**Kick-off memo: floor-mounted six-axis robot arm for foundries**

A rental firm wants to lease robot arms to foundries that lift hot castings out of machines. Its arms change site often, are run by strangers and get driven into their end stops. We plan 1,200 a year.

**What it must do**
- Carry 50 kg at a reach of 2,101 mm, from the base's turning axis to the wrist centre. The load's centre lies up to 150 mm ahead of the tool face and 100 mm off its axis.
- Turn ±185° on its base, with a mechanical stop beyond each end.
- Reach 180°/s at the base, 175°/s at shoulder and elbow, 250°/s on the first two wrist axes and 360°/s at the tool.
- Repeat within ±0.1 mm.
- Keep out sand, dust and spray: IP65.
- Weigh no more than 600 kg, as it travels by forklift.

**What it must fit**
- The cell's 28 mm steel bed plate. From its centre, this has eight M16 threads at (±202, ±153) and (±153, ±202) mm, and two 16 mm pins at (180, 180) and (-180, -180).
- Tools with an ISO 9409-1-100 face.
- Our existing control cabinet: 400 V, six servo amplifiers, 24 V and a serial data line. One motor plug and one data plug connect it.

**Service**
- Whatever a crash into an end stop uses up must be renewable on site with hand tools.
- The cable harness must be changeable as a whole while the arm stays bolted down.

**Cost and shop**
- The factory cost aim is $22,000 without the cabinet.
- We are a foundry with a machine and sheet-metal shop. We can cut gear teeth but not grind them, and heat treatment of castings goes outside.

---

**1. The stretched arm sets the drives**

The worst holding case is the arm level and straight, with the load's centre 2.27 m from the shoulder. I allow 85 kg for the link, 75 for the elbow and 55 for forearm and wrist. The shoulder then holds 9.81 × (50 × 2.27 + 85 × 0.45 + 75 × 0.98 + 55 × 1.75) = about 3,150 N m. The elbow holds 9.81 × (50 × 1.38 + 75 × 0.09 + 55 × 0.86) = about 1,210. In the wrist, the load's centre is 350 mm from A4 and A5 at most, which is 172 N m, and 100 mm from A6, which is 49.

| Axis | Holds, N m | Motor gives at standstill, N m | Reducer rated / peak, N m | Motor speed, rpm |
|---|---|---|---|---|
| A1 | none | 26 × 130.5 × 0.85 = 2,880 | 2,000 / 5,000 | 3,915 of 4,500 |
| A2 | 3,150 | 26 × 150 × 0.85 = 3,320 | 3,200 / 7,500 | 4,375 of 4,500 |
| A3 | 1,210 | 12 × 130.8 × 0.85 = 1,330 | 1,300 / 3,200 | 3,814 of 4,500 |
| A4, A5 | 172 + hand | 2.3 × 144 × 0.8 = 265 | 250 / 600 | 6,000 of 6,000 |
| A6 | 49 | 2.3 × 99.7 × 0.8 = 183 | 150 / 350 | 5,981 of 6,000 |

A1 works against inertia only. Stretched, that is about 700 kg m², so 5,000 N m reaches 180°/s in 3.14 × 700 / 5,000 = 0.44 s.

**2. No counterbalancer**

A gas spring beside the link would relieve A2. It would also add two pivots and a sealed cylinder that stand in sand and need service. Without it, A2 needs 3,150 / (150 × 0.85) = 24.7 N m from its motor. The 26 N m motor that drives A1 covers this, so one type of motor and one type of pinion serve both axes, which also helps the cost aim. The price is a thin margin at A2.

**3. Bought cycloidal reducers carry the joints**

Each reducer has its own main bearings, so each joint needs support on one side only. A forked link would need a second bearing and a wider casting. A2's peak of 7,500 N m tips A1's bearings, which take 12,000. A1's peak of 5,000 tips A2's, which take 7,000. An emergency stop may double these ratings, but a crash can exceed even that: most of 160 kN × 0.195 m = 31,200 N m tips A1's, and most of 105 kN × 0.246 m = 25,800 tips A2's. The stops need less force over a longer way, or the reducers stronger bearings.

A spur pair ahead of the reducer sets the ratio on A1, A2, A3 and A6. Its backlash of 0.08 mm is divided by the reducer. At the wrist centre A1 leaves 0.08 / 116 / 31.5 × 2,101 = 0.046 mm, A2 0.037 and A3 0.024.

**4. Wrist motors sit in the wrist**

Three motors behind the elbow, with nested shafts and bevel gears, would take weight off the arm's end. But the shafts need bearings of their own, and the bevel pairs need shimming at assembly and add backlash. I put the A5 motor in the wrist body and the A6 motor in the hand. At 3 kg each they cost A2 about 3 × 9.81 × (1.73 + 1.94) = 110 N m, which is included above.

A4 and A5 use toothed belts, which leave the axis free for cables. At the motor's peak a belt pulls 7 / 0.0191 = 366 N, of 600 allowed. A 7.94 mm aluminium plate holds each belt-driving motor and leads its heat into the casting.

**5. Iron up to the elbow, aluminium beyond**

The 600 kg limit leaves room for ductile iron in base, column and link. The groups add up to 135 + 170 + 85 + 75 + 55 + 15 = 535 kg. The link also needs iron for its stops: a shoulder crash puts an estimated 215 MPa into the cam on its back, above the yield of sand-cast A356-T6.

From the elbow on, iron would weigh 2.6 times as much for the same walls. A2 has 50 N m left, which 3 kg at 1.75 m uses up. So the castings of elbow, forearm, wrist and hand are A356.

The link is a closed box with 13 mm walls. Its core rests in the two openings through which the joint screws are later tightened.

**6. A stop for more than one turn**

A fixed lug on the base stops A1 short of 360°, and the brief wants 370°. So a cam under the column pushes a sliding dog along a Ø32 bar over the back of the base. The dog moves 62 mm each way and meets a crush ring, 1.5° past the working range.

- **A1:** a ring absorbs 105 kN × 55 mm = 5.8 kJ. I estimate the stretched arm at 4.9 with the motor still driving.
- **A2:** a screwed-in buffer takes 160 kN × 24 mm = 3.8 kJ, and the estimate is also 3.8.
- **A3:** a buffer takes 70 kN × 15 mm = 1.05 kJ, against about 1.0.

The A1 ring has about 18% in hand, where a crush length of 48 mm would leave 6%. The longer ring sets the bar's ears 10 mm further out, which raises the bar's stress from 610 MPa by up to 11%, to 680 of 750 allowed.

The A2 buffers have nothing in hand and the A3 buffers about 5%. That is too little on estimated energies, as a stop that breaks lets a loaded arm swing on. Before release, both need more crush length at no higher force, which may cost a few degrees of travel. The link's cams have still to be reshaped for longer buffers, so that these meet their stops squarely. The model has only the buffers listed above.

**7. Cables go through the joints**

Hoses looped round the outside would catch on machines. The harness enters a box at the back of the base, passes a rubber grommet and rises through a tube of Ø76.2 bore inside A1. A clamp on the column holds it again, so the twist is spread over the free length and reaches no plug. A Ø34 conduit leads on through the link to the elbow. A separate cable set passes the hollow A4, and the A6 leads pass A5.

The base's floor plate is shut in by the bed plate, so the harness is drawn through the base from the column's window and the rear box.

**8. Floor, tool and zero**

The M16 × 50 bolts pass 22 mm of foot and washer and use all 28 mm of the bed plate. Four lugs with M12 threads on the column take fork pockets, which aren't in the model yet. The tool flange is Ø125 with a Ø63 recess, eleven M8 threads and one Ø8 pin hole on a 100 mm circle. Each axis is zeroed with 6 mm pins in reamed holes on both sides of its joint, so a fitter needs no measuring equipment.

**Making it**

- **Castings:** sand casting suits our foundry and 1,200 sets a year. It asks for 1 to 1.5° of draft and 3 mm of stock on machined faces. The aluminium goes out for T6.
- **Gears:** 42CrMo4 bar, bought tempered and hobbed last, so no quench distorts the teeth. Nitriding outside adds wear resistance.
- **Plates and brackets:** laser-cut; some are then bent, drilled or tapped.
- **Flange, dog and guard tubes:** turned.
- **Gaskets and cable inserts:** die-cut.
- **Bought:** reducers, motors with brakes and resolvers, belts, pulleys, connectors, seals, buffers and screws.

**Putting it together**

1. Shrink pinions and small pulleys onto the motors; screw wheels and large pulleys to the reducers. The A4 and A6 reducers are first screwed to the forearm and the tool flange, from the input side.
2. Finish the wrist on the bench, with its belt set and its cable set fitted.
3. Build the elbow with its A3 and A4 drives, nose and forearm.
4. Screw the A1 reducer and stop cam into the column, then the base with its tube and dog to the reducer. Close the floor.
5. Fit the A1 and A2 drives, lay in the harness and clamp it.
6. Hoist on link and elbow, lead the conduit through, and fit the wrist.
7. Close the covers, fill with oil, paint, test and zero.

After an A1 crash, the 410 mm bar is drawn out sideways and the ring replaced. The A2 and A3 buffers unscrew.

**Check against the brief**

- **50 kg:** to be tested. A2 holds 3,150 of 3,200 N m on estimated masses. If the real ones are higher, it needs a larger drive.
- **Reach:** met; 175 + 890 + √(1,035² + 50²) = 2,101 mm.
- **±185° with stops:** travel met, with a stop 1.5° past each end. That the stop holds a full-speed crash is to be tested once the bearings' overload is cured, as its 18% of energy in reserve rests on estimates.
- **Speeds:** within the motors' limits, with no motor speed in reserve on A4 and A5, and next to none on A6. Torque at speed isn't shown: lifting the stretched arm at 175°/s takes 3,150 × 3.05 / 0.85 = 11.3 kW from a 5.5 kW motor, so A2's torque curve and duty must be checked.
- **±0.1 mm:** to be tested; the reducers' own lost motion adds to the figures above.
- **IP65:** to be tested. Covers have gaskets, shafts have lip seals, and purge air can be connected.
- **Hot castings:** open. We must ask for their temperature and work out the heat on wrist motors, seals and conduit.
- **600 kg:** met by estimate, at 535 kg.
- **Bed plate, tool face:** met; the holes for bolts and pins lie at the brief's places, and section 8 gives the flange.
- **Cabinet:** one power inlet and one data socket, as asked. A board in a box on the column puts all six resolvers onto the one data line. Whether our cabinet's plugs, protocol and amplifiers suit them, at up to 45 A, has yet to be checked.
- **Crash parts renewable:** met for the rings and buffers of A1 to A3 if the energy estimates hold, open for the main bearings that a crash overloads, missed on A5, where the hand strikes the wrist casting. Before release, A5 needs a renewable buffer for each end of its swing, which may cost it some travel. Its crash energy and a seat for the buffers have still to be worked out, as the wrist's wall is only 6.5 mm there and cables run close behind it. The model has no buffers on A5. A4 and A6 have no hard stop and rely on the controller.
- **Harness change:** met for the main harness. The wrist's cable set is a second piece, and the wrist must come off to change it. Will the rental firm accept these two and the short motor leads as separate pieces, each changed as a whole with the base still bolted down?
- **$22,000:** not costed. Shared motors, sand castings and the missing counterbalancer serve it.

Other weak spots: the shoulder buffers have no energy in reserve. In a crash the A1 stop bar has only 10% of strength in reserve, by estimate. The A3 teeth bear an estimated 700 MPa at peak torque, of 770 allowed. A4's 600 N m peak can use all of the A5 bearings' tilt rating, so A4 needs a lower torque limit or A5 stronger bearings. The conduit is exposed at both ends of the link and needs a guard there.

design.py (build123d, millimetres) builds the pieces and their assembly, and ends with product, the parts list, where each made piece names the folder of its shop programs. Its other words: bodies: what moves as one, the first standing still; joins: how the copies of a body hold; joints: a tree, each at 0 in the pose drawn; stops: copies that meet at the end of a range; couples: gears, screws, belts and cables; followers: pushed along until they touch; cables: drawn only; order: each copy with the way it comes from, and how far; show: about six seconds of the product at work; stands: false if it is held, hung or bolted down; mounted: what a wall, door or bench holds; pushed: stays until it is moved on; part_of: the larger machine; carries: the load of its use; yearly: how many are made in a year; spec: the ratings, loads, sizes and flows of such a product; drives: what moves each axis; tools: tool points with their payload; tolerances: datums, sizes and fits that matter, by piece. Part 1 of 5:

FILE: design.py
"""Six-axis industrial robot arm, foundry version: 50 kg payload, 2,101 mm reach."""
import contextlib
import functools
import math
from bisect import bisect
from itertools import accumulate
from types import SimpleNamespace as Sizes

from build123d import *


# ---------------------------------------------------------------- axes
SHOULDER_X, SHOULDER_Z = 175, 575
LINK_LENGTH = 890
ELBOW_OFFSET = 50
FOREARM_LENGTH = 1035
HAND_LENGTH = 185
BED_PLATE = 28  # the feet stand on the cell's steel bed plate, which takes the anchor bolts and is no part of the robot
POSE = dict(A1=42, A2=-110, A3=83, A4=0, A5=0, A6=0)  # A1 from the base's front, A2 from level, A3 from the link
TRAVEL = dict(A1=(-185, 185), A2=(-175, 60), A3=(-120, 165), A4=(-180, 180), A5=(-125, 125), A6=(-350, 350))

# Each link's own frame has x along the limb, y along the shoulder axis (the link lies at -y) and z across.
BASE = Pos(0, 0, BED_PLATE)
COLUMN = BASE * Rot(0, 0, POSE["A1"] - 90)
LINK = COLUMN * Pos(SHOULDER_X, 0, SHOULDER_Z) * Rot(0, POSE["A2"], 0)
ELBOW = LINK * Pos(LINK_LENGTH, 0, 0) * Rot(0, POSE["A3"], 0)
FOREARM = ELBOW * Pos(0, 0, ELBOW_OFFSET) * Rot(POSE["A4"], 0, 0)
SWING = FOREARM * Pos(FOREARM_LENGTH, 0, 0) * Rot(0, POSE["A5"], 0)
HAND = SWING * Rot(POSE["A6"], 0, 0)


def on_x(x, y=0, z=0, way=1):
    return Plane((x, y, z), (0, 1, 0), (way, 0, 0))


def on_y(y, x=0, z=0, way=1):
    return Plane((x, y, z), (1, 0, 0), (0, way, 0))


def on_z(z, x=0, y=0, way=1):
    return Plane((x, y, z), (1, 0, 0), (0, 0, way))


def polar(radius, angle):
    return radius * math.cos(math.radians(angle)), radius * math.sin(math.radians(angle))


def spots(plane, points):
    return [Plane(plane.from_local_coords((u, v, 0)), plane.x_dir, plane.z_dir) for u, v in points]


def ring(plane, pcd, angles):
    return spots(plane, [polar(pcd / 2, a) for a in angles])


def evenly(count, start=0):
    return [start + 360 * k / count for k in range(count)]


def grouped(groups, count, step, start=0):
    return [middle + (k - (count - 1) / 2) * step for middle in evenly(groups, start) for k in range(count)]


def turned(plane, angle):
    return Plane(plane.location * Rot(0, 0, angle))


def flipped(plane):
    return Plane(plane.origin, plane.x_dir, -plane.z_dir)


def lifted(planes, height):
    return [p.offset(height) for p in planes]


def both(points):
    """A half outline and its mirror image about the first axis."""
    return [*points, *[(p[0], -p[1], *p[2:]) for p in reversed(points) if p[1]]]


def pairs(points):
    return [(u, side * v) for u, v in points for side in (1, -1)]


def diagonal(x, y, angle):
    """An upright seam through x, y that runs at this angle from +x; it faces +y."""
    return Plane((x, y, 0), (*polar(1, angle), 0), (*polar(1, angle + 90), 0))


# ---------------------------------------------------------------- shop sizes
STOCK = 3  # on cast faces that are machined
DRAFT = 1.5  # degrees, on cast walls that the pattern forms
RUN_OUT = 2  # pitches of core hole under a thread
LEAD = 1  # lead-in of seats and spigots
SEAT_PLAY = Sizes(small=0.03, large=0.05, up_to=50)  # comes off each spigot
GASKET, GASKET_GAP = 1.0, 0.85  # as cut, and as squeezed
FOAM, FOAM_GAP = 3, 2  # likewise
# thread: pitch, head, key, clearance hole, counterbore (ISO 4762, ISO 273)
METRIC = {m: Sizes(pitch=p, head=h, key=k, clear=c, cbore=b) for m, p, h, k, c, b in [
    (3, 0.5, 5.5, 2.5, 3.4, 6.5), (4, 0.7, 7, 3, 4.5, 8), (5, 0.8, 8.5, 4, 5.5, 10), (6, 1, 10, 5, 6.6, 11),
    (8, 1.25, 13, 6, 9, 15), (10, 1.5, 16, 8, 11, 18), (12, 1.75, 18, 10, 13.5, 20), (16, 2, 24, 14, 17.5, 26)]}
PLUG = Sizes(m=10, pitch=1, length=8, collar=14, high=3, key=5)  # DIN 908 M10x1
BIG_PLUG = Sizes(m=20, pitch=1.5, length=14, collar=25, high=4, key=10)  # DIN 908 M20x1.5
# Round panel sockets with their straight plugs. Each one's insert is pinned and tested with the harness
LARGE_COUPLING = Sizes(m=20, pitch=1.5, length=6, af=24, high=60, bore=12)
COUPLING = Sizes(m=16, pitch=1.5, length=12, af=18, high=46, bore=7)
DOWEL, LARGE_DOWEL = Sizes(d=6, length=16), Sizes(d=10, length=24)  # ISO 8734, half in each piece
DOWEL_OVER, DOWEL_PLAY = 0.01, 0.03  # m6 in a reamed hole; the hole in the piece that slides onto it
DOWEL_SLOT = 1  # a dowel in a reducer bears one way only, in a slot this much longer than wide; where a spigot centres the joint, the slot points at the axis
DOWEL_POSITION = 0.02  # between two castings both holes are round, and are reamed in one set-up with their spigot or their twin
WASHER = Sizes(bore=8.4, d=16, thick=1.6)  # ISO 7089 M8
PLATE_WASHER = Sizes(bore=6.4, d=12, thick=1.6)  # ISO 7089 M6
TOOTHED = {6: Sizes(name="Toothed washer", bore=6.4, d=11, thick=0.7), 5: Sizes(name="Small toothed washer", bore=5.3, d=10, thick=0.6)}  # DIN 6798 A, as pressed flat
EARTH_LUG = Sizes(ring=(6.4, 12), thick=1, barrel=(6, 10), reach=20, m=6, screw=12, stacked=14, boss=16, spot=22, wire=4)  # stacked: the screw for two lugs
# An axis is zeroed where a 6 mm pin of the service kit drops into a reamed hole on both sides of its joint; the resolver's reading there is stored on the board.
# On A6 the two holes lie side by side, and the kit's bridge with two such pins drops into both.
GAUGE = Sizes(d=6, depth=10, lug=26)
ZERO = dict(A1=0, A2=-120, A3=90, A4=0, A5=22.5, A6=0)
# The buffers crush once, and are then renewed. A2 brings 2.5 kJ at full speed, and motor and weight add 1.3 over the stroke; its buffer takes 3.8 kJ, at 160 kN over 24.
# A3 brings 0.6 and 0.4 kJ; its buffer takes 1.05 kJ, at 70 kN over 15. That puts 215 MPa in the link's lower cam and 85 in the upper (yield 320).
BUFFER = Sizes(d=40, high=20, m=8, stud=14)
SHOULDER_BUFFER = Sizes(d=40, high=32, m=8, stud=14)
# Each twisting joint has a clamp on both sides: a slit rubber insert round the bundle, squeezed by a cushioned clip or a plate. DIN 3016
INSERT = Sizes(thick=12, squeeze=2, grip=0.5, slit=1)  # squeeze: over its seat; grip: its holes under the cables
CABLE_CLIP = Sizes(wide=12, wall=2.3, legs=1.8, hole=12, end=18, m=5, screw=10)
A1_CLAMP = Sizes(d=68, wide=12, wall=2.5, legs=2, hole=49, end=57, m=6, screw=12)
A4_CLAMP = Sizes(d=32, wide=12, wall=2.3, legs=1.8, hole=26, end=32, m=5, screw=10)


def sliding(seat_d):
    return seat_d - (SEAT_PLAY.small if seat_d <= SEAT_PLAY.up_to else SEAT_PLAY.large)


# ---------------------------------------------------------------- reducers
# A reducer's z starts at the face that seats on the housing and runs toward its output. A face_ring (bore, cord) seals its output face.
# through: where the heads of its through screws lie; rear: where its rear bearing begins; pins: the angles of the dowels in its case and its output;
# spare: the angle of a second dowel hole in its flange
A1_GEAR = Sizes(seat=on_z(245, way=-1), flange=416, thick=26, body=370, body_z=65, out=336, out_z=85, spigot=350, sunk=17,
                carrier=290, race=(16, 26), rear=-16, cord=3, case=(12, 50, 392, evenly(24)), output=(16, 60, 230, evenly(12, 15)), through=None, dowel=LARGE_DOWEL, pins=(187.5, 0),
                pilot=(180, 5), shaft=124, bore=100, hub=150, hub_z=50, nose=112, wheel=(8, 25, 132, evenly(6)), face_ring=(190, 3), spare=None, ratio=31.5)
A2_GEAR = Sizes(seat=on_y(-24, SHOULDER_X, SHOULDER_Z, -1), flange=344, thick=22, body=294, body_z=62, out=250, out_z=68, spigot=284, sunk=38,
                carrier=250, race=(11, 24), rear=-37, cord=3, case=(12, 45, 316, evenly(24)), output=(12, 40, 210, grouped(4, 6, 12, 45)), through=None, dowel=LARGE_DOWEL, pins=(352.5, 0),
                pilot=(150, 5), shaft=44, bore=0, hub=70, hub_z=48, nose=30, wheel=(6, 25, 52, evenly(8)), face_ring=None, spare=None, ratio=70)
A3_GEAR = Sizes(seat=on_y(-134, way=-1), flange=270, thick=15, body=226, body_z=46, out=184, out_z=50, spigot=220, sunk=29,
                carrier=184, race=(11, 18), rear=-28, cord=3, case=(10, 35, 250, evenly(20, 9)), output=(10, 35, 152, grouped(4, 5, 14, 33)), through=None, dowel=LARGE_DOWEL, pins=(0, 78),
                pilot=(110, 4), shaft=30, bore=0, hub=46, hub_z=37, nose=20, wheel=(5, 16, 34, evenly(6)), face_ring=None, spare=None, ratio=100)
A4_GEAR = Sizes(seat=on_x(326, z=ELBOW_OFFSET), flange=192, thick=12, body=160, body_z=28, out=128, out_z=31, spigot=158, sunk=46,
                carrier=122, race=(14, 22), rear=-45, cord=2, case=(6, 25, 176, evenly(16, 11.25)), output=(8, 80, 102, evenly(12, 15)), through=-32, dowel=DOWEL, pins=(180, 0),
                pilot=(76, 4), shaft=50, bore=38, hub=66, hub_z=54, nose=44, wheel=(4, 20, 56, evenly(4)), face_ring=(116, 2), spare=0, ratio=72)
A5_GEAR = Sizes(seat=on_y(50, FOREARM_LENGTH, way=-1), flange=170, thick=12, body=138, body_z=18, out=112, out_z=20, spigot=132, sunk=21,
                carrier=112, race=(6, 10), rear=-20, cord=2, case=(6, 25, 154, evenly(16, 11.25)), output=(8, 25, 88, evenly(8, 22.5)), through=None, dowel=DOWEL, pins=(90, 0),
                pilot=(62, 4), shaft=50, bore=38, hub=66, hub_z=28, nose=44, wheel=(4, 20, 56, evenly(4)), face_ring=(102, 2), spare=None, ratio=72)
A6_GEAR = Sizes(seat=on_x(135), flange=152, thick=19, body=127, body_z=35, out=100, out_z=37, spigot=120, sunk=20,
                carrier=100, race=(6, 12), rear=-7, cord=2, case=(5, 30, 139, evenly(16, 11.25)), output=(6, 55, 74, evenly(8, 22.5)), through=-12, dowel=DOWEL, pins=(90, 0),
                pilot=(50, 3), shaft=22, bore=0, hub=40, hub_z=29, nose=16, wheel=(4, 16, 29, evenly(4)), face_ring=(84, 2), spare=0, ratio=59)

# ---------------------------------------------------------------- motors: z starts at the flange and runs along the shaft
M23_PLUG = Sizes(m=23, pitch=1, socket=8, nut=(26, 16), d=22, high=28, tail=42)  # IEC 61984 round plug, angled
M12_PLUG = Sizes(m=12, pitch=1, socket=6, nut=(15, 9), d=13, high=16, tail=24)  # IEC 61076-2, angled
# The large flange is IEC 60072 FF165, the medium one the usual 145 / 110; the small one is made to the robot maker's order. fit: how much smaller a hub's bore is than the shaft.
# front: the bearing at the shaft's end, where it is larger than the rear one; the small motor has a 6302 there, for the pull of a belt
# centre: size and depth of the thread in the shaft's end (DIN 332 D), by which a hub is drawn on
LARGE_MOTOR = Sizes(side=150, corner=74, flange=14, length=268, split=150, cap=23, lid=(105, 15), wall=4, pcd=165, m=10, screw=25, pilot=(130, 7), shaft=(28, 58), centre=(10, 22), fit=0.025, shoulder=27,
                    key=(8, 7, 22), key_z=41, keyway=(4, 3.3), stator=(136, 84, 104), bearing=(30, 62, 16), front=None, brake=(122, 42), resolver=(52, 22), plug=M23_PLUG, sockets=(-208, 16))
MEDIUM_MOTOR = Sizes(side=120, corner=64, flange=14, length=205, split=116, cap=18, lid=(84, 12), wall=4, pcd=145, m=8, screw=25, pilot=(110, 7), shaft=(19, 40), centre=(6, 16), fit=0.02, shoulder=16,
                     key=(6, 6, 20), key_z=28, keyway=(3.5, 2.8), stator=(108, 66, 78), bearing=(25, 52, 15), front=None, brake=(98, 34), resolver=(52, 20), plug=M23_PLUG, sockets=(-165, 15))
SMALL_MOTOR = Sizes(side=76, corner=38.5, flange=9, length=130, split=85, cap=12, lid=(44, 12), wall=2.5, pcd=88, m=5, screw=16, pilot=(50, 5), shaft=(14, 30), centre=(5, 12.5), fit=0.015, shoulder=7,
                    key=(5, 5, 12), key_z=22, keyway=(3, 2.3), stator=(68, 40, 66), bearing=(15, 32, 9), front=(15, 42, 13), brake=(60, 18), resolver=(37, 12), plug=M12_PLUG, sockets=(-94, 8.5))
PILOT_RING = Sizes(cord=2, deep=1.5, z0=1.2, z1=3.9)  # O-ring groove in a motor's pilot
MOTOR_BOSS = Sizes(a1=(24, 26), a2=(24, 25), a3=(18, 21), a6=(12, 16))  # diameter and depth: they keep the motors' threads out of the oil
AIR_GAP, RUNNING_PLAY = 0.5, 0.04
CORNERS = evenly(4, 45)
DEEP_PAD = Sizes(a1=170, a3=140, corner=40, a6=92, a6_corner=30)  # motor faces that lie too deep for an end mill

# ---------------------------------------------------------------- input stages
MAIN_PINION = Sizes(module=2, teeth=28, wide=28, motor=LARGE_MOTOR, z=27)
A1_WHEEL = Sizes(module=2, teeth=116, wide=22, unit=A1_GEAR, web=12, recess=202)
A2_WHEEL = Sizes(module=2, teeth=60, wide=22, unit=A2_GEAR, web=16, recess=66)
A3_PINION = Sizes(module=2, teeth=26, wide=24, motor=MEDIUM_MOTOR, z=MEDIUM_MOTOR.shoulder)
A3_WHEEL = Sizes(module=2, teeth=34, wide=22, unit=A3_GEAR, web=10, recess=45)
A6_PINION = Sizes(module=1, teeth=29, wide=23, motor=SMALL_MOTOR, z=SMALL_MOTOR.shoulder)
A6_WHEEL = Sizes(module=1, teeth=49, wide=11, unit=A6_GEAR, web=11, recess=0)
BACKLASH = 0.04  # on each wheel; the A1 mesh then leaves 0.046 at the wrist
TUBE_FIT = 0.08
BELT = Sizes(pitch=5, wide=15, back=1.17, land=0.57, tooth=[(0.55, 1.94), (1.05, 1.6), (1.4, 0.97), (1.55, 0)], small=24, large=48)  # HTD 5M
PULLEY = Sizes(groove=(3.25, 3.05, 2.16, 1.45), face=17, rim=1.5, lip=2.5, hub=(27, 8), web=15)  # HTD 5M
A4_BELT_TEETH, A5_BELT_TEETH = 75, 115
MOTOR_PLATE = Sizes(thick=7.94, ears=(20, 47), ear=9, travel=4, m=6, screw=20)  # aluminium, as it leads the motor's heat into the casting
# A screw in the plate's edge sets the belt: on A4 it draws from outside, through a bonded seal; on A5 its head bears on a cast stop, and it pushes as it is turned out.
BELT_SCREW = Sizes(m=4, draw=40, seat=163.5, spot=10, seal=(4.5, 7, 1), jack=30, head=(7, 2.8), stop=900)
PULLEY_STAND = SMALL_MOTOR.shoulder  # from a motor's flange to its pulley, whose hub points to the motor on A4 and away from it on A5


def centres(pinion, wheel):
    return pinion.module * (pinion.teeth + wheel.teeth) / 2


def belt_centres(teeth):
    small, large = (n * BELT.pitch / (2 * math.pi) for n in (BELT.small, BELT.large))
    span = teeth * BELT.pitch / 2
    for _ in range(20):
        lean = math.asin((large - small) / span)
        span = (teeth * BELT.pitch - small * (math.pi - 2 * lean) - large * (math.pi + 2 * lean)) / (2 * math.cos(lean))
    return span


A1_MOTOR_ANGLE, A2_MOTOR_ANGLE, A3_MOTOR_ANGLE = 130, 112, -90  # where each motor stands round its axis
A1_MOTOR_XY = polar(centres(MAIN_PINION, A1_WHEEL), A1_MOTOR_ANGLE)
A2_MOTOR_XZ = polar(centres(MAIN_PINION, A2_WHEEL), A2_MOTOR_ANGLE)
A3_MOTOR_XZ = polar(centres(A3_PINION, A3_WHEEL), A3_MOTOR_ANGLE)
# Each motor's flange; its x is the side with the sockets.
A1_MOTOR = turned(on_z(350, *A1_MOTOR_XY, way=-1), -A1_MOTOR_ANGLE - 90)
A2_MOTOR = turned(on_y(75, SHOULDER_X + A2_MOTOR_XZ[0], SHOULDER_Z + A2_MOTOR_XZ[1], -1), 180)
A3_MOTOR = on_y(-58, *A3_MOTOR_XZ, -1)  # it lies under the way in which the A4 motor comes out
NOSE_X = 245
A4_PLATE = turned(on_x(NOSE_X - MOTOR_PLATE.thick, belt_centres(A4_BELT_TEETH), ELBOW_OFFSET), 180)  # x points to the large pulley
A5_PLATE = on_y(A5_GEAR.seat.origin.Y + A5_GEAR.hub_z - PULLEY_STAND, FOREARM_LENGTH - belt_centres(A5_BELT_TEETH))
A4_MOTOR, A5_MOTOR = A4_PLATE, turned(A5_PLATE, 180)
A6_MOTOR = turned(on_x(76, -centres(A6_PINION, A6_WHEEL)), 90)

# ---------------------------------------------------------------- base
BASE_SIDE, BASE_CORNER, BASE_PLATE, BASE_RELIEF, BASE_FOOT = 480, 63, 20, 5, 115
BASE_TOP = 160
BASE_FLARE = [(14, 238, 6), (24, 233, 6), (47, 210, 5.6), (70, 186, 4.6), (90, 175, 2.7), (116, 168, 2.05), (BASE_TOP + STOCK, 160, 2)]  # height, half width, fullness
BASE_SCOOP = 212  # the flare is cut back to here for the anchors
BASE_ROOF, BASE_SEAT = 120, 122  # the cast roof, and the A1 screws' seats in it
BASE_MOUTH = Sizes(d=292, rim=27, land=12, recess=348)  # the opening underneath
FLOOR_PLATE = Sizes(d=332, thick=3.04, pcd=316, angles=evenly(12, 15), m=5, screw=10)
BASE_ROOM = [(0, BASE_ROOF), (150, BASE_ROOF, 14), (164, 62, 20), (186, BASE_MOUTH.rim, 6), (BASE_MOUTH.d / 2, BASE_MOUTH.rim), (BASE_MOUTH.d / 2, -10), (0, -10)]
BASE_WELL = (160, 148)  # cast recess in the top: across, floor
FRONT_BOSS = Sizes(y=-160, d=136, top=157, wall=14)
FRONT_RIB = Sizes(wide=47, top=132, plugs=(105, 33))
ANCHORS = [(sx * a, sy * b) for a, b in ((202, 153), (153, 202)) for sx in (1, -1) for sy in (1, -1)]
ANCHOR = Sizes(m=16, length=50, head=(24, 10), washer=(17, 30, 3), hole=18, spot=34, seat=BASE_PLATE - 1)  # the bolts go 28 into the bed plate
LOCATORS = Sizes(at=[(180, 180), (-180, -180)], d=16, depth=12)  # H7, for the two pins of the bed plate
REAR_BOX = Sizes(wide=200, top=140, y=359, wall=11, frame=20, window=(148, 76), z=74)
BULKHEAD = Sizes(y0=184, y1=200, bore=76, flat=35, shoulder=68)  # between the rear box and the room under A1; the flat keys the grommet
PANEL = Sizes(wide=190, high=118, thick=6.35, m=6, screw=16, holes=[(u, v) for u in (-85, 0, 85) for v in (-49, 49)], power=(0, 16), data=(45, -22), air=(0, -22))
POWER_INLET = Sizes(cut=(112, 36), flange=(140, 43, 4), hood=(120, 43, 28), behind=20, holes=pairs([(-65, 16), (65, 16)]), m=4, screw=10, modules=range(-40, 41, 16))  # size 24B bulkhead housing
DATA_SOCKET = Sizes(m=20, pitch=1.5, length=8, af=25, high=24, bore=8)  # M23
AIR_UNION = Sizes(m=12, pitch=1, length=12, af=14, high=16, bore=6)
EARTH_FACES = [on_y(325, -62, 48), turned(on_y(325, 62, 48), 180)]  # bosses in the rear box, spot-faced and kept free of paint
BASE_DRAINS = ring(on_z(BASE_ROOF, way=-1), 128, evenly(4, 45))  # they hold the casting on the mill; then the front two are piped to the plugs in the rib, and the rear two shut
ROOF_UNION = Sizes(m=10, pitch=1, length=8, af=14, high=16, bore=8)
RIB_UNION = Sizes(m=20, pitch=1.5, length=9, d=22, high=14, bore=8, key=6)  # round; its key comes in through the port of the front plug
RIB_BACK = Sizes(y=-212, pocket=(40, 28), floor=16)
# A1 turns more than a full turn, so its stop is a dog that the cam drags along a bar, up to a crush ring at either ear. The cam pushes 35 off the bar at most,
# so the dog's 60 of bush would lock at a friction of 0.85. The stretched arm with its load, rotor and gears brings 3.3 kJ, and 4.9 if the motor drives on;
# a ring takes 5.8 kJ, at 105 kN over 55, and is then renewed. It slips over the bar, and a set screw keeps it against its ear.
# That puts 680 MPa in the bar (yield 750), 650 in the cam's tab (1,200) and 230 in the ear (320).
STOP_DOG = Sizes(d=48, long=60, collar=74, wide=20, travel=62, edge=1)
DOG_BUSH = Sizes(bore=32, d=36, long=30, play=0.02, tight=0.03)
STOP_RING = Sizes(d=48, long=75, play=0.3, m=6, screw=8)
STOP_BAR = Sizes(d=DOG_BUSH.bore, play=0.04, y=246, z=180, m=8, screw=10)
STOP_EAR = Sizes(x=STOP_DOG.travel + STOP_DOG.long / 2 + STOP_RING.long, thick=38, wide=50, top=203, gusset=15, toe=22)
BASE_POSTS = Sizes(d=22, pcd=288, angles=(0, 180, 240, 300), top=STOP_EAR.top)  # cast as high as the ears for the first set-up, and cut off in the second
A1_TUBE = Sizes(d=90, bore=76.2, z0=132, z1=352, lead=(2.5, 9.5))  # the lead-in of 15 degrees spreads the lip of the seal
A1_LANES = Sizes(A1=(12, 235), A2=(12, 180), A3=(10, 330), A4=(7, 72), A5=(7, 106), A6=(7, 10), data=(7, 285), air=(6, 138), earth=(EARTH_LUG.wire, 42))  # each cable's diameter, and its angle in the tube
SIGNAL_CABLE = 6
GROMMET = Sizes(squeeze=3, pinch=1.5, lanes=24)  # grips the cables in the bulkhead, untwisted at A1 = 0, so that they twist over 0.45 m; pinch: by its plate
GROMMET_PLATE = Sizes(wide=100, high=72, thick=3.04, bore=62, holes=[polar(46, a) for a in (30, 150, 210, 330)], m=5, screw=12)
A1_SEAL = Sizes(d=A1_TUBE.d, od=110, wide=12)

# ---------------------------------------------------------------- column
DECK, DECK_UNDER = 345, 330
SKIRT = [(0, 245 - STOCK), (209, 245 - STOCK), (209, 266), (199, 338, 12), (170, DECK, 40), (0, DECK)]  # radius, height
SKIRT_ROOM = [(0, 230), (172, 230), (172, 276), (189, 290, 8), (184, DECK_UNDER, 14), (0, DECK_UNDER)]
DRUM_FACE = -42
DRUM = [(0, DRUM_FACE), (179, DRUM_FACE), (180, 50, 200), (170, 112, 12), (150, 112, 4), (148, 75, 6), (0, 75)]  # radius, y
DRUM_ROOM = [(0, -130), (174, -130), (174, -27), (139, -27), (139, 8), (164, 22, 8), (164, 59, 10), (0, 59)]
NECK = [(335, -60, 192, -41, 125, 3.2), (370, -40, 214, -41, 116, 3.6), (410, -10, 252, -40, 110, 4), (450, 20, 282, -39, 106, 4.5), (500, 40, 300, -38, 102, 5)]  # z, x0, x1, y0, y1, fullness
TURRET_FACE = -113
TURRET_SIDE = [(-137, 330), (88, 330), (88, 395, 20), (102, 432), (60, 462), (30, 505, 6), (-64, 505, 12)]  # x, z
TURRET_PLAN = [(-140, TURRET_FACE - STOCK), (110, TURRET_FACE - STOCK), (110, 60), (-20, 60, 10), (-140, -40, 10)]  # x, y
TURRET_ROOM_SIDE = [(-118, DECK), (76, DECK), (76, 425, 10), (20, 492, 8), (-55, 492, 8)]
TURRET_ROOM_PLAN = [(-128, TURRET_FACE + 18), (90, TURRET_FACE + 18), (90, 49), (-17, 49, 6), (-128, -44, 6)]
CABLE_WINDOW = [(-92, 366, 8), (66, 366, 8), (70, 412, 8), (2, 475, 8), (-42, 475, 8)]
CABLE_PLATE = Sizes(outline=[(-122, 346, 4), (84, 346, 4), (92, 423, 4), (48, 455, 60), (19, 493, 4), (-52, 493, 4)], thick=4.76, m=6, screw=16, spacer=(6.4, 10, FOAM_GAP), outlet=(38, 408),
                    holes=[(-106, 355), (-54, 355), (-21, 355), (12, 355), (74, 355), (82, 414), (8, 484), (-46, 484)])
# A buffer's face lies in a plane through its axis, at this radius and these angles from the link's middle; so do the faces that it meets, 2 degrees or more past the range.
LOWER_CAM = Sizes(hub=0, way=1, r=195, angles=(21, 12.5), buffer=SHOULDER_BUFFER, gauge=195, y=-66)
UPPER_CAM = Sizes(hub=LINK_LENGTH, way=-1, r=168, angles=(20, 20), buffer=BUFFER, gauge=158, y=-132)
CAM_ROOT = Sizes(y=-112, flare=22, deep=32, rib=(197, 20, -186))  # the lower cam spreads into the link's back, and a rib (x, thickness, edge) leads its load to the flanks
A2_STOPS = (-TRAVEL["A2"][0] + 2 + LOWER_CAM.angles[0], -TRAVEL["A2"][1] - 2 - LOWER_CAM.angles[1])
A3_STOPS = (180 + TRAVEL["A3"][0] - 6 - UPPER_CAM.angles[0], 180 + TRAVEL["A3"][1] + 2 + UPPER_CAM.angles[1])


def round_drum(radius, angle):
    x, z = polar(radius, angle)
    return SHOULDER_X + x, SHOULDER_Z + z


STOP_POST = [(-44, 495), (6, 495), (*round_drum(175, A2_STOPS[0]), 2), (*round_drum(219, A2_STOPS[0]), 4)]  # x, z
STOP_LUG = Sizes(side=[(163, 353, 6), (*round_drum(230, A2_STOPS[1]), 6), (*round_drum(176, A2_STOPS[1]), 3), (196, 397), (163, 396, 6)], y0=-106, y1=40)
A2_GAUGE = turned(on_y(-58, *round_drum(LOWER_CAM.gauge, -ZERO["A2"]), -1), -ZERO["A2"])  # on a lug behind the link
FORK_LUG = Sizes(y=213, x=76, wide=48, z0=254, z1=310, hole_z=275, m=12, wing=[(90, 213), (120, 213, 10), (144, 186, 10), (146, 140), (90, 170)], wing_z=(256, 273))
SHELF = Sizes(x0=-243, x1=-100, y0=-107, y1=23, z0=394, z1=406)
RISER = Sizes(x0=-190, x1=-150, y0=-82, y1=-10, x=-158, grommet=400, thick=3, squeeze=1)  # the cables rise through the shelf to the board at x, gripped by a slit grommet
CONSOLE = Sizes(side=[(-100, 320), (-168, 320), (-200, 398), (-100, 398)], y0=-96, y1=8,
                room=[(-90, DECK + 1), (-165, DECK + 1, 6), (RISER.x0, SHELF.z0), (RISER.x0, 415), (RISER.x1, 415), (RISER.x1, SHELF.z0), (-90, SHELF.z0)])
EYE = Sizes(at=(-187, 360), d=12, side=[(-150, 335), (-178, 333), (-215, 352, 22), (-196, 384, 8), (-204, 398), (-125, 398)], thick=16)
POWER_PORTS = spots(on_z(505), [(-42, -28), (-42, 8)])  # the harness ends here for A1 and A2, whose motors have short leads of their own
SIGNAL_PORTS = spots(on_z(505), [(-15, -10), (-15, 26)])
CLAMP_POST = Sizes(x=A1_CLAMP.hole, y=A1_CLAMP.d / 2 + A1_CLAMP.wall, wide=22, deep=20, clamp=376, earth=408, top=420)  # over the A1 tube, for the clamp and the earth lugs
STOP_RIB = [(184, 353), (212, 353), (186, 318)]  # radius, height
A1_OIL = spots(on_z(DECK), [(62, 146), (18, 160)])
A2_OIL = spots(on_y(75), [(262, -668), (285, -640)])  # fill and level: the oil covers 79% of the reducer, and the mesh
A2_DRAIN = Sizes(at=on_y(109, *round_drum(159, -90)), d=8, deep=64)  # at the very bottom of the oil room
A1_SEGMENT = Sizes(thick=12.7, inner=186.5, outer=216, half=37, tab=48, screw=60, pins=(-22.5, 7.5, 22.5), gauge=217)
BOX = Sizes(x=-178, y=-44, length=104, wide=108, high=256, wall=5, foot=(128, 124, 10), corner=9, draft=1, m=5, screw=20, holes=pairs([(-58, 44), (58, 44)]),
            ribs=pairs([(-52, 30), (52, 30)]), rib=(12, 10, 140), crown=(60, 64, 2))
CARRIER = Sizes(thick=1.9, wide=80, high=205, foot=24, x=-198, m=5, screw=10, holes=[(-14, -28), (-14, 28)])
BOARD = Sizes(wide=76, high=170, thick=1.6, z=522, holes=pairs([(-33, 80), (33, 80)]), standoff=8,
              sockets=[(u, -56) for u in range(-27, 28, 9)], plug=9, cables=[*[SIGNAL_CABLE] * 4, A1_LANES.data[0], *[SIGNAL_CABLE] * 2])

# ---------------------------------------------------------------- link
LINK_WALL = 13
LINK_ROOM_END = 40  # from each axis: there the core's flanks run out into the opening's wall
LOWER_HUB = Sizes(d=286, neck=280, opening=256, floor=22, relief=136, dish=180, pad_y=-138)
UPPER_HUB = Sizes(d=222, neck=216, opening=196, floor=20, relief=96, dish=128, pad_y=-226)
HUB_DISH, HUB_PAD = 4, Sizes(d=30, high=1)  # the hollow in each floor, and the round pad on each flank
LINK_FLANK = [(25, 141), (90, 125), (170, 110), (260, 103), (350, 99), (475, 91), (600, 82), (680, 80), (770, 92), (862, 107.5)]  # x, half width
LINK_RIDGE = [(-160, -146), (-75, -194), (0, -226), (70, -250), (133, -264), (217, -277), (350, -294), (475, -307), (610, -314), (690, -312), (783, -301),
              (890, -271), (950, -244), (1015, -203)]  # x, y of the outer face's ridge
LINK_BACK = [(-160, -97), (0, -97), (80, -99), (147, -114), (264, -144), (414, -166), (567, -182), (660, -190), (750, -192), (890, -189), (1015, -188)]
ROOF_SLOPE, BACK_SLOPE, GROOVE_SLOPE = 0.2, 0.1, 0.3
GROOVE = Sizes(x0=230, x1=660, depth=17)
LINK_PADS = Sizes(at=[(218, -259), (675, -297)], outline=both([(-26, 40, 4), (0, 53, 4), (26, 40, 4)]), holes=15.5, m=8)
LINK_FEET = Sizes(z=36, d=20, y=-313)  # cast on the pads for the first set-up, and cut off in the second
LINK_BOSSES = Sizes(at=pairs([(350, 65), (475, 65)]), y=-301, outline=both([(-15, 9, 4), (0, 22, 6), (15, 9, 4)]), m=8)
LINK_DRAIN = Sizes(d=6.8, y=(-158, -158, -184))  # through the back, in line with the tapped holes that lie beyond the lower cam
SADDLE = Sizes(x=174, holes=29, wide=72, high=46, thick=15.88, foot=-241, seat=-253, m=6, screw=20, earth=22)
CONDUIT = 34
CONDUIT_LANES = 10  # the ring on which the cables lie in it
CONDUIT_WAY = Sizes(column=[(38, -205, 408), (245, -302, 497)], link=[(105, -219, 0), (210, -219, 0), (660, -243, 0), (812, -256, -6), (900, -380, -16)], elbow_y=-294)
CONDUIT_FITTING = Sizes(m=36, pitch=1.5, length=10, af=44, high=36, bore=29)
CONDUIT_BOOT = Sizes(m=36, pitch=1.5, length=12, af=42, high=14, bore=29, nut=6)

# ---------------------------------------------------------------- elbow housing
ARM_WALL = 7
# x, y0, y1, z0, z1, fullness toward -y and +y, y of the tallest line
ARM_ROWS = [(-163, -48, 14, -88, 10, (2.6, 2.2), -15), (-157, -68, 38, -110, 44, (2.8, 2.2), -12), (-143, -88, 66, -129, 80, (3, 2.2), -8), (-116, -103, 100, -141, 112, (3.2, 2.2), -4),
            (-66, -114, 140, -146, 139, (3.4, 2.3), 0), (-10, -118, 163, -147, 152, (3.4, 2.3), 0), (40, -119, 172, -145, 156, (3.4, 2.3), 0), (85, -118, 175, -134, 157, (3.1, 2.2), 0),
            (130, -113, 176, -109, 157, (2.7, 2.1), 0), (170, -108, 176, -81, 156, (2.3, 2), 0), (210, -105, 172, -61, 155, (2, 2), 0), (NOSE_X + STOCK, -104, 164, -54, 154, (2, 2), 0)]
BARREL = Sizes(d=274, y1=-58, room=[(0, -150), (107, -150), (107, -106), (122, -100, 4), (122, -72, 8), (0, -72)])
# The bay's outline and its two bevels (a point, and the way that each faces) are those of its core; the skin lies edge outside that, and the room a wall less.
MOTOR_BAY = Sizes(y0=26, y1=148, edge=12, side=[(-100, -113, 14), (20, -130, 100), (94, -119, 2), (111, -45, 82), (174, 26, 2), (174, 48, 2), (-100, 0, 20)],
                  bevels=[((0, 125, -118.5), (0, 0.31, -0.95)), ((-57, 126, 0), (-0.85, 0.52, 0))])
ARM_DENT = Sizes(at=Plane((163, -60, -68), (1, 0, 0.45), (0.32, -0.63, -0.71)), outline=[(-34, -30, 5), (40, 0, 5), (-20, 36, 5)], depth=13)
NOSE_OPENING = (-81, 151, -81, 81, (2, 2.2), 0)
NOSE_SCREWS = [polar(88, a) for a in (90, 112.5, 157.5, -157.5, -112.5)] + pairs([(72, 82), (125, 56), (154, 20)])
NOSE_SCREW = Sizes(m=6, length=40, grip=29)
NOSE_DOWELS = [polar(91, a) for a in (135, -135)]
ARM_SEAM, ARM_MIDDLE = diagonal(-150, 0, 28), (170, 0)
ARM_COVER_SCREWS = [(2, 75), (2, -15), (50, -98), (145, -126), (225, -114), (288, -100), (303, 34), (270, 116), (208, 132), (108, 132), (50, 124)]  # the last four lie in open notches along the lower edge
STOP_PAD = Sizes(side=[(*polar(149, A3_STOPS[0]), 3), (*polar(184, A3_STOPS[0]), 3), (196, 48, 6), (*polar(193, A3_STOPS[1]), 4), (*polar(149, A3_STOPS[1]), 3), (137, 50)],
                 y=-178, holes=[(139, 80), (167, 34)], m=6, screw=14)
BRACKET = Sizes(thick=3.04, outline=[(130, 95, 4), (150, 94), (180, 68, 10), (204, 54, 4), (197, 30, 4), (163, 21, 4), (128, 72, 4)])
HOLDER = Sizes(af=50, thick=12.7, foot=[(-10, -15), (-44, -21, 4), (-24, -44, 4), (-4, -44, 4), (10, -20)], holes=[(-30, -24), (-15, -37)], m=4, screw=25, passage=5.5)  # passage: its screws' holes in the bracket
INLET = Sizes(x=204, z=82, y=-108, d=58)
SIDE_PAD = Sizes(x=226, z=19, y=-110, size=(20, 50), holes=15, m=8)
TOP_LUG = Sizes(x=186, y=62, top=180, d=24, m=8, toe=244)
ARM_FIXTURE = spots(on_y(BARREL.y1), [(-85, -40), (85, -25), (-85, 50)])  # they hold the casting on the mill and are then shut
# The harness ends on a bracket on the barrel's back, where the leads of A3 and the wrist's cable set plug in
PLUG_BRACKET = Sizes(thick=4.76, wide=88, foot=40, high=78, holes=pairs([(-28, 22)]), m=6, screw=14, at=(-14, -48, 46), boss=18,
                     ports=[(-17, 21), (12, 21), (-15, 74), (-15, 49), (11, 49), (11, 74)])  # y, z: power and resolver of A3, of A5 and of A6
ARM_POST = Sizes(x=79, y=-A4_CLAMP.d / 2 - A4_CLAMP.wall, wide=18, clamp=ELBOW_OFFSET + A4_CLAMP.hole, earth=96)
A3_OIL = [Plane(Rot(0, angle, 0) * on_x(BARREL.d / 2 + 4, -96).location) for angle in (73, -107)]  # drain and fill, with the forearm level
DRAIN_FLAT = Sizes(high=4, y=-76, size=(92, 40), slope=20)  # the drain plug lies sunk in it
A3_GAUGE = turned(on_y(-126, *polar(UPPER_CAM.gauge, 180 + ZERO["A3"]), -1), 180 + ZERO["A3"])
ARM_FACET = Sizes(y0=18, y1=84, side=[(112, -140), (112, -118), (134, -101, 60), (170, -76, 90), (224, -52, 3), (224, -140)])
NOSE_CONE = [(104, NOSE_X - STOCK), (98.5, 308), (97.5, 309), (97, A4_GEAR.seat.origin.X + STOCK)]  # radius, x
BELT_CASE = Sizes(y=24, half=(139, 98), x=286, edge=7)
BELT_ROOM = Sizes(d=A4_GEAR.spigot - 2 * STOCK, small=62, x=279)
NOSE_PLUG = Sizes(x=292, z=-102, gauge_x=312, gauge_z=-99)

# ---------------------------------------------------------------- forearm and wrist
TUBE_X0, TUBE_X1 = 357, 768
TUBE_SKIN = [(77, TUBE_X0 - STOCK), (76.5, 480), (74, 600), (74, 660), (78, 710), (83, 740)]  # radius, x
TUBE_FLAT = [(72, 340), (71.5, 480), (69.5, 600), (71, 660), (79, 710)]  # y, x of the flat band on each side
TUBE_PAD = Sizes(x=382, size=(22, 20), top=83)
TUBE_LUG = Sizes(x=368, size=(16, 22), foot=68, top=98)  # for the zeroing pin of A4
TUBE_END = 86
TUBE_ROOM = [(0, 340), (15, 340), (15, 383), (66, 383, 10), (63.5, 600), (64, 650), (53, 690, 30), (53, 780), (0, 780)]
SCOOP = Sizes(x0=672, x1=750, floor=63, half=22, m=8, screw=35, pcd=148, angles=grouped(4, 2, 14, 45), pilot=(122, 5), seat=(43, 8, 65))  # seat: the milled slot for the washers
WRIST_RING = Sizes(cord=2, lead=2.9, sunk=0.8)  # O-ring in the triangular groove at the wrist's spigot
WRIST_FLANGE = 24
COUPLING_EAR = Sizes(at=(12, -39), wide=24, thick=10)  # the A6 cables part here, so that the wrist comes off whole
WRIST_EARS = Sizes(y=39, bracket=(14, 38), earth=(14, 20), thick=12)  # likewise, for the clamp's bracket and the earth lug
CLAMP_BRACKET = Sizes(thick=4.76, wide=38, foot=31, high=112, holes=pairs([(-24, 10)]), m=5, screw=14, y=-14, clamp=(12, 104))  # reaches back into the forearm
TUBE_COIL = Sizes(r=36, x0=385, x1=625)  # one slack turn of the wrist's cables
A4_LANES = Sizes(A5_power=(A1_LANES.A5[0], 162), A5_resolver=(SIGNAL_CABLE, 234), A6_power=(A1_LANES.A6[0], 306), A6_resolver=(SIGNAL_CABLE, 18), earth=(EARTH_LUG.wire, 90))  # as in the A1 tube
A4_BUNDLE = 9  # the radius on which they lie
TUBE_POCKET = Sizes(side=[(640, 40), (640, 64), (700, 67), (748, 70, 12), (748, 40)], wide=34)  # between the scoops
GUARD_TUBE = Sizes(d=36, bore=30, foot=42, seat=8, cored=30)  # the foot is shut in by the reducer's pilot
WRIST_WALL = 6.5

WRIST_ROWS = [(TUBE_X1 - 8, -86, 86, -86, 86, (2, 2), 0), (790, -87, 106, -87, 87, (2, 2.3), 6), (822, -86, 119, -87, 87, (2.1, 2.7), 18), (854, -81, 123, -85, 85, (2.2, 3), 34),
              (881, -68, 124, -83, 83, (2.2, 3.2), 50), (902, -33, 125, -82, 82, (2.1, 3.4), 63), (919, 14, 126, -82, 82, (2, 3.5), 73), (944, 50, 127, -83, 83, (1.9, 3.6), 79),
              (980, 57, 128, -85, 85, (2, 3.8), 80), (1015, 57, 128, -87, 87, (2.4, 4), 80), (1122, 57, 128, -87, 87, (2.4, 4), 80)]
CHEEK = Sizes(d=171, y=97)
WRIST_FRONT = Sizes(x0=870, x1=950, back=6)  # where the skin falls steeply, the room's rows stand this much further back
WRIST_FACET = Sizes(at=Plane((780, -18, -83), (1, 0, 0.163), (0.156, -0.25, -0.955)), x0=778, x1=915)
A5_GAUGE = Plane(Pos(FOREARM_LENGTH, 0, 0) * Rot(0, ZERO["A5"], 0) * on_x(CHEEK.d / 2 + 2, A6_GEAR.case[2] / 2).location)  # the pin comes through the A6 reducer's flange
CHEEK_SCREW = Sizes(at=Plane(Pos(FOREARM_LENGTH, 0, 0) * Rot(0, 29, 0) * on_x(81, 86).location), recess=12, m=5, length=8)  # sunk in the tip of the cheek
CHEEK_BEAMS = Sizes(x0=900, x1=1010, z=56, top=92, floor_x=916, floor=70)  # carry the hand past the belt
BELT_COVER_SCREWS = pairs([(822, 54), (905, 69), (990, 75), (1084, 57)])
WRIST_NOTCHES = Sizes(x=866, angles=(150, 210), floor=66, wide=30, long=40, r=72, m=6, screw=10)
# A sheet guard parts the A6 cables from the A5 belt. They rise beside its tongue, are clipped to it, and make a slack loop on it before they enter the A5 tube.
# Its middle screw takes the earth wire to the swing housing
BELT_GUARD = Sizes(thick=1.52, spacer=(5.3, 10, 3), holes=[*pairs([(950, 61), (1010, 60)]), (960, 0)], boss=12, m=5, screw=16, tongue=(880, 920, 35), skirt=24, eye=GUARD_TUBE.d + 2,
                   outline=[(936, 35, 3), (936, 68, 4), (962, 68, 4), (975, 64), (1000, 64), (1006, 67, 4), (1030, 67, 10), (1074, 42, 20), (1090, 28, 12)])
CHEEK_WAY = Sizes(rise=[(800, 12, 39), (835, 20, 50), (874, 27, 49), (899, 68, 45)], over=919, y=111, turn=1084)
WRIST_PORT = on_y(69, 944, -45, -1)
WRIST_SCOOP = Sizes(angle=TRAVEL["A5"][1] + 1, radius=78)  # room for the hand at the ends of its swing
SWING_WALL = 6
SWING_FACE, SWING_ROOF = -104, 0.05
SWING_ROWS = [(-112, -79, 102, -62, 62, 3.6), (-80, -84, 124, -69, 69, 3.4), (-40, -87, 128, -75, 75, 3), (0, -86, 112, -80, 80, 2.4), (30 + STOCK, -82, 84, -82, 82, 2)]  # y, x0, x1, z0, z1, fullness
SWING_NOSE = Sizes(d=150, x0=82, clear=180, wall=4)
SWING_HUB_WALL, A6_WALL = 14, 11
SWING_SEAM = flipped(diagonal(112, -100, -32))
SWING_COVER_SCREWS = pairs([(-22, 20), (-108, 64), (-200, 48)])
SWING_PLUGS = Sizes(bosses=pairs([(113, 63)]), y=-52, sunk=pairs([(110, 44)]), sunk_y=-72, gauge_x=123, gauge_y=-78)  # the sunk ports reach the A6 oil
A6_ZERO = Sizes(angle=45, x=122, depth=7)  # the zeroing holes in the nose and in the tool flange's rim
SWING_WAY = Sizes(x=6, z=7, clip=-21, earth=58, boss=4, wire=-9)  # where the A6 leads and the earth wire lie in the A5 tube, and are held on the hub's back
TOOL_FLANGE = Sizes(d=125, recess=(63, 6), pcd=100, m=8, pin=8)  # ISO 9409-1-100-11-M8


# ================================================================ features
cuts, chips = [], []  # what the machines take off the piece that is being built, in the order drawn: as operations, and as solids


def outline(points):
    """A closed sketch through the points; a third number rounds that corner."""
    with BuildSketch() as sketch:
        area = sum(a[0] * b[1] - b[0] * a[1] for a, b in zip(points, [*points[1:], points[0]]))
        Polygon(*[p[:2] for p in (points if area > 0 else points[::-1])], align=None)
        for p in points:
            if len(p) > 2:
                fillet(sketch.vertices().sort_by_distance((p[0], p[1], 0))[0], p[2])
    return sketch.sketch


def slab(wide, high, corner=0):
    return outline([(u * wide / 2, v * high / 2, corner)[:3 if corner else 2] for u, v in ((1, 1), (-1, 1), (-1, -1), (1, -1))])


def disc(d):
    with BuildSketch() as sketch:
        Circle(d / 2)
    return sketch.sketch


def pad(plane, sketch, height, mode=Mode.ADD, taper=0):
    return extrude(plane * sketch, height, dir=plane.z_dir, taper=taper, mode=mode)


def rods(planes, d, start, end, mode=Mode.ADD):
    """A round boss, or a hole, on each plane's axis from start to end."""
    add([Solid.make_cylinder(d / 2, abs(end - start), p.offset(min(start, end))) for p in planes], mode=mode)


def blend(part, radius, where=lambda edge: True):
    """Rounds the edges where the last feature met the rest."""
    fillet([e for e in part.edges(Select.NEW) if where(e)], radius)


def spin(plane, sketch, mode=Mode.ADD):
    """Revolves a sketch of (radius, height) about the plane's axis."""
    return revolve(Plane(plane.origin, plane.x_dir, -plane.y_dir) * sketch, Axis(plane.origin, plane.z_dir), mode=mode)


def curved(before, curve, after=()):
    """A sketch with one flowing side."""
    with BuildSketch() as sketch:
        with BuildLine():
            Spline(*curve)
            Polyline(curve[-1], *after, *before, curve[0])
        make_face()
    return sketch.sketch


@contextlib.contextmanager
def machining():
    """The faces, seats and holes that are listed under it come off the piece together."""
    yield
    add(chips, mode=Mode.SUBTRACT)
    chips.clear()


def bores(mouths, steps):
    """A hole at each mouth, through these diameters and depths."""
    section = [(0, 0, 0), *[(d / 2, 0, -deep) for d, deep in steps], (0, 0, -steps[-1][1])]
    hole = Solid.revolve(Face(Wire.make_polygon(section)), 360, Axis.Z)
    chips.extend(p.location * hole for p in mouths)


def face_round(floor, d, inner=0, high=STOCK + 1):
    cuts.append(Sizes(kind="round", at=[floor], d=d, inner=inner, high=high))
    chips.append(spin(floor, outline([(inner / 2, 0), (d / 2, 0), (d / 2, high), (inner / 2, high)]), Mode.PRIVATE))


def face_slab(floor, wide, long, corner=10, high=STOCK + 1):
    cuts.append(Sizes(kind="slab", at=[floor], wide=wide, long=long, corner=corner, high=high))
    chips.append(pad(floor, slab(wide, long, corner), high, Mode.PRIVATE))


def seat(mouth, d, depth, cored, lead=LEAD):
    """An H7 bore with a lead-in, opened from a cored hole."""
    cuts.append(Sizes(kind="seat", at=[mouth], d=d, depth=depth, inner=cored, lead=lead))
    bores([mouth], [(d + 2 * lead, 0), (d, lead), (d, depth)])


def drill(mouths, d, depth, jig=False):
    cuts.append(Sizes(kind="drill", at=mouths, d=d, depth=depth, jig=jig))
    bores(mouths, [(d, 0), (d, depth)])


def ream(mouths, d, depth, jig=False):
    core = round(d - 0.2, 1) if d < 13 else math.floor(2 * d - 0.5) / 2
    cuts.append(Sizes(kind="ream", at=mouths, d=d, depth=depth, core=core, run_out=0 if jig else 1.5, jig=jig))
    bores(mouths, [(d, 0), (d, depth), *([] if jig else [(core, depth), (core, depth + cuts[-1].run_out)])])


def tap(mouths, m, depth, pitch=None, jig=False):
    """A thread to depth, in a core hole that runs a little further."""
    lead = pitch or METRIC[m].pitch
    core = round(m - lead + 0.01, 1)
    cuts.append(Sizes(kind="tap", at=mouths, d=m, depth=depth, pitch=lead, fine=bool(pitch), core=core, jig=jig))
    bores(mouths, [(m, 0), (m, depth), (core, depth), (core, depth + RUN_OUT * lead)])


def tap_through(mouths, m, thick, pitch=None):
    tap(mouths, m, thick + 2.5 * (pitch or METRIC[m].pitch), pitch, jig=True)


def spot_face(floors, d, high, first=False):
    cuts.append(Sizes(kind="spot", at=floors, d=d, high=high, first=first))
    bores(lifted(floors, high), [(d, 0), (d, high)])


def slot(floor, long, wide, high):
    """A slot with round ends, across the plane's x."""
    cuts.append(Sizes(kind="slot", at=[floor], long=long, wide=wide, high=high))
    with BuildSketch() as sketch:
        SlotOverall(long, wide, 90)
    chips.append(pad(floor, sketch.sketch, high, Mode.PRIVATE))


def tap_for(mouths, m, length, grip, **how):
    """Threads for screws of this length that pass through grip first."""
    tap(mouths, m, math.ceil(length - grip + 2 * METRIC[m].pitch), **how)


def case_holes(unit, plane=None):
    return ring(plane or unit.seat, *unit.case[2:])


def output_face(unit, frame, moving):
    """The reducer's output face, in the frame of the link that it carries."""
    at = moving.inverse() * frame * unit.seat.offset(unit.out_z).location
    plane = Plane(at)
    x_dir = (0, 1, 0) if abs(plane.z_dir.X) > 0.5 else (1, 0, 0)
    return Plane(tuple(round(v, 6) for v in plane.origin), x_dir, tuple(round(v) for v in plane.z_dir))


A1_OUT, A2_OUT, A3_OUT = output_face(A1_GEAR, COLUMN, BASE), output_face(A2_GEAR, COLUMN, LINK), output_face(A3_GEAR, ELBOW, LINK)
A4_OUT, A5_OUT, A6_OUT = output_face(A4_GEAR, ELBOW, FOREARM), output_face(A5_GEAR, FOREARM, SWING), output_face(A6_GEAR, SWING, HAND)


def output_holes(unit, face):
    return ring(face, *unit.output[2:])


def case_pin(unit, plane=None):
    return ring(plane or unit.seat, unit.case[2], unit.pins[:1])


def output_pin(unit, face):
    return ring(face, unit.output[2], unit.pins[1:])


def spare_hole(unit, plane=None):
    return ring(plane or unit.seat, unit.case[2], [unit.spare])


def reducer_seat(unit, depth):
    """Pilot bore, screw circle and dowel hole for a reducer's case."""
    seat(unit.seat, unit.spigot, depth, unit.spigot - 2 * STOCK)
    tap_for(case_holes(unit), unit.case[0], unit.case[1], unit.thick)
    ream(case_pin(unit), unit.dowel.d, unit.dowel.length / 2)


def output_seat(unit, face, cored):
    """Pilot recess and dowel hole for a reducer's output, and the threads of its through screws."""
    seat(flipped(face), unit.pilot[0], unit.pilot[1] + 0.5, cored)
    ream([flipped(p) for p in output_pin(unit, face)], unit.dowel.d, unit.dowel.length / 2)
    if unit.through:
        tap_for([flipped(p) for p in output_holes(unit, face)], unit.output[0], unit.output[1], unit.out_z - unit.through)


def motor_seat(motor, flange, wall, passage=None, jig=False):
    seat(flipped(flange), motor.pilot[0], wall, passage or motor.pilot[0] - 2 * STOCK)
    tap_for(ring(flipped(flange), motor.pcd, CORNERS), motor.m, motor.screw, motor.flange, jig=jig)


def motor_bosses(motor, flange, boss, mode=Mode.ADD):
    rods(ring(flange, motor.pcd, CORNERS), boss[0], 1, boss[1], mode)


def earth_holes(faces, screw):
    """Bare seats and threads for earth lugs, on bosses that stand half the stock proud."""
    spot_face(faces, EARTH_LUG.spot, STOCK)
    tap_for(faces, EARTH_LUG.m, screw, EARTH_LUG.thick + TOOTHED[EARTH_LUG.m].thick, jig=True)


def clip_middle(screw, d, clip):
    """The middle of a clip's loop, from the seat of its screw; z runs along the cable."""
    return Plane(screw.location * on_y(0, -clip.hole, d / 2 + clip.wall).location)


def plug_ports(mouths, plug=PLUG, depth=0, **how):
    tap(mouths, plug.m, depth or plug.length + 3, plug.pitch, **how)


# ================================================================ sculpted bodies
def section(x, y0, y1, z0, z1, n, mid):
    """The outline across X at x: y0 to y1 wide at height mid, z0 to z1 high. n: 2 an ellipse, 6 nearly square; (above, below)."""
    y, half, edges = (y0 + y1) / 2, (y1 - y0) / 2, []
    for high, power in zip((z1 - mid, z0 - mid), n):
        turns = [k * math.pi / 400 for k in range(401)]
        rise = [abs(math.sin(t)) ** (2 / power) if 0 < k < 400 else 0 for k, t in enumerate(turns)]
        fine = [Vector(x, y + half * math.copysign(abs(math.cos(t)) ** (2 / power), math.cos(t)), mid + high * r) for t, r in zip(turns, rise)]
        run = [0, *accumulate((b - a).length for a, b in zip(fine, fine[1:]))]
        places = [(bisect(run, s := run[-1] * k / 12) - 1, s) for k in range(1, 12)]
        points = [fine[0], *(fine[i] + (fine[i + 1] - fine[i]) * ((s - run[i]) / (run[i + 1] - run[i])) for i, s in places), fine[-1]]
        ways = [Vector(0, 0, way * high).normalized() * (run[-1] / 12) for way in (1, -1)]
        edges.append(Edge.make_spline(points, ways, parameters=list(range(13)), scale=False))
    return Wire(edges)


def rounded(row, depth, how):
    """Rows that close an end over depth: a "dome", or a barrel about "z"."""
    x, y0, y1, z0, z1, n, mid = row
    y, out = (y0 + y1) / 2, []
    for f in (0.12, 0.2, 0.3, 0.4, 0.5, 0.6, 0.7, 0.8, 0.87, 0.93, 0.97, 0.99, 1):
        fz = f if how == "dome" else 1 - (1 - f) ** 4 * 0.9
        out.append((x + depth * (1 - math.sqrt(1 - f * f)), y + (y0 - y) * f, y + (y1 - y) * f, mid + (z0 - mid) * fz, mid + (z1 - mid) * fz, n, mid))
    return out


def even(rows, fair):
    """Rows at even steps, on curves that pass through the given ones and never overshoot them."""
    flat = [(*r[:5], *r[5], r[6]) for r in rows]
    steps = [math.hypot(b[0] - a[0], max(abs(v - u) for u, v in zip(a[1:5], b[1:5]))) for a, b in zip(flat, flat[1:])]
    rates = [[(v - u) / h for u, v in zip(a, b)] for a, b, h in zip(flat, flat[1:], steps)]
    slopes = [rates[0], *([2 * p * q / (p + q) if p * q > 0 else 0 for p, q in zip(a, b)] for a, b in zip(rates, rates[1:])), rates[-1]]
    out, count = [], min(max(round(sum(steps) / 18), 18), 32)
    for i in range(count):
        s, k = i * sum(steps) / (count - 1), 0
        while k < len(steps) - 1 and s > steps[k]:
            s, k = s - steps[k], k + 1
        t, h = s / steps[k], steps[k]
        out.append([(1 + 2 * t) * (1 - t) ** 2 * a + t * (1 - t) ** 2 * h * p + t * t * (3 - 2 * t) * b + t * t * (t - 1) * h * q
                    for a, b, p, q in zip(flat[k], flat[k + 1], slopes[k], slopes[k + 1])])
    for _ in range(fair):  # faired, so that highlights run smoothly
        out[2:-2] = [[(4 * (b + d) + 10 * c - a - e) / 16 for a, b, c, d, e in zip(*out[k - 2:k + 3])] for k in range(2, count - 2)]
    return [(*r[:5], (r[5], r[6]), r[7]) for r in out]


def body(rows, at, wall=0, start=None, end=None, fair=0):
    """A smooth solid along the plane's x through rows (x, y0, y1, z0, z1, n, mid); with a wall, the room inside it."""
    rows = [(*r[:5], r[5] if isinstance(r[5], tuple) else (r[5], r[5]), r[6] if len(r) > 6 else (r[3] + r[4]) / 2) for r in rows]
    if wall:
        near = [(rows[max(k - 1, 0)], rows[min(k + 1, len(rows) - 1)]) for k in range(len(rows))]
        rows = [(r[0], *(r[i] + wall * math.hypot(1, (b[i] - a[i]) / (b[0] - a[0])) * (1 if i % 2 else -1) for i in range(1, 5)), *r[5:]) for r, (a, b) in zip(rows, near)]
    for way, how in ((1, start), (-1, end)):
        first, rest = (rows[0], rows[1:]) if way > 0 else (rows[-1], rows[-2::-1])
        if how:
            rows = (rounded((first[0] + way * wall, *first[1:]), way * (how[0] - wall), how[1]) + rest)[::way]
    return Solid.make_loft([at * section(*r) for r in even(rows, fair)])


def limb(rows, wall=0, **ends):
    """A body along x through rows (x, y0, y1, z0, z1, (fullness toward -y, +y), y of the tallest line)."""
    return body([(x, z0, z1, -y1, -y0, n, -mid) for x, y0, y1, z0, z1, n, mid in rows], on_y(0, way=-1), wall, **ends)


def beyond(plane, gap=0):
    """All that lies on the plane's upper side."""
    return Solid.make_box(3000, 3000, 1000, Plane(plane.from_local_coords((-1500, -1500, gap)), plane.x_dir, plane.z_dir))


XZ = on_y(0, way=-1)


# ================================================================ base
UPRIGHT = Plane((0, 0, 0), (0, 0, 1), (0, 1, 0))
PANEL_FACE = on_y(REAR_BOX.y, z=REAR_BOX.z)
BULKHEAD_FACE = on_y(BULKHEAD.y1, z=REAR_BOX.z)
GROMMET_BACK = turned(flipped(BULKHEAD_FACE.offset(GROMMET.pinch)), ZERO["A1"] - 90)  # its x points down, to the flat
FLOOR_FACE = on_z(BASE_MOUTH.land, way=-1)
FRONT_PLUGS = spots(on_y(1 - BASE_SIDE / 2, way=-1), [(0, z) for z in FRONT_RIB.plugs])
POSTS_AT = ring(on_z(BASE_TOP + STOCK), BASE_POSTS.pcd, BASE_POSTS.angles)
BAR_ENDS = [on_x(side * (STOP_EAR.x + STOP_EAR.thick), STOP_BAR.y, STOP_BAR.z, side) for side in (-1, 1)]
BAR_PORT = on_y(STOP_BAR.y + STOP_EAR.wide / 2, STOP_EAR.x + STOP_EAR.thick / 2, STOP_BAR.z)
A1_GAUGE = on_z(FRONT_BOSS.top, *polar(A1_SEGMENT.gauge, ZERO["A1"] - 90))


def keyed_disc(grow):
    """The grommet's seat; or, grown, the grommet."""
    with BuildSketch() as sketch:
        Circle((BULKHEAD.bore + grow) / 2)
        split(bisect_by=on_x(BULKHEAD.flat + grow / 2), keep=Keep.BOTTOM)
    return sketch.sketch
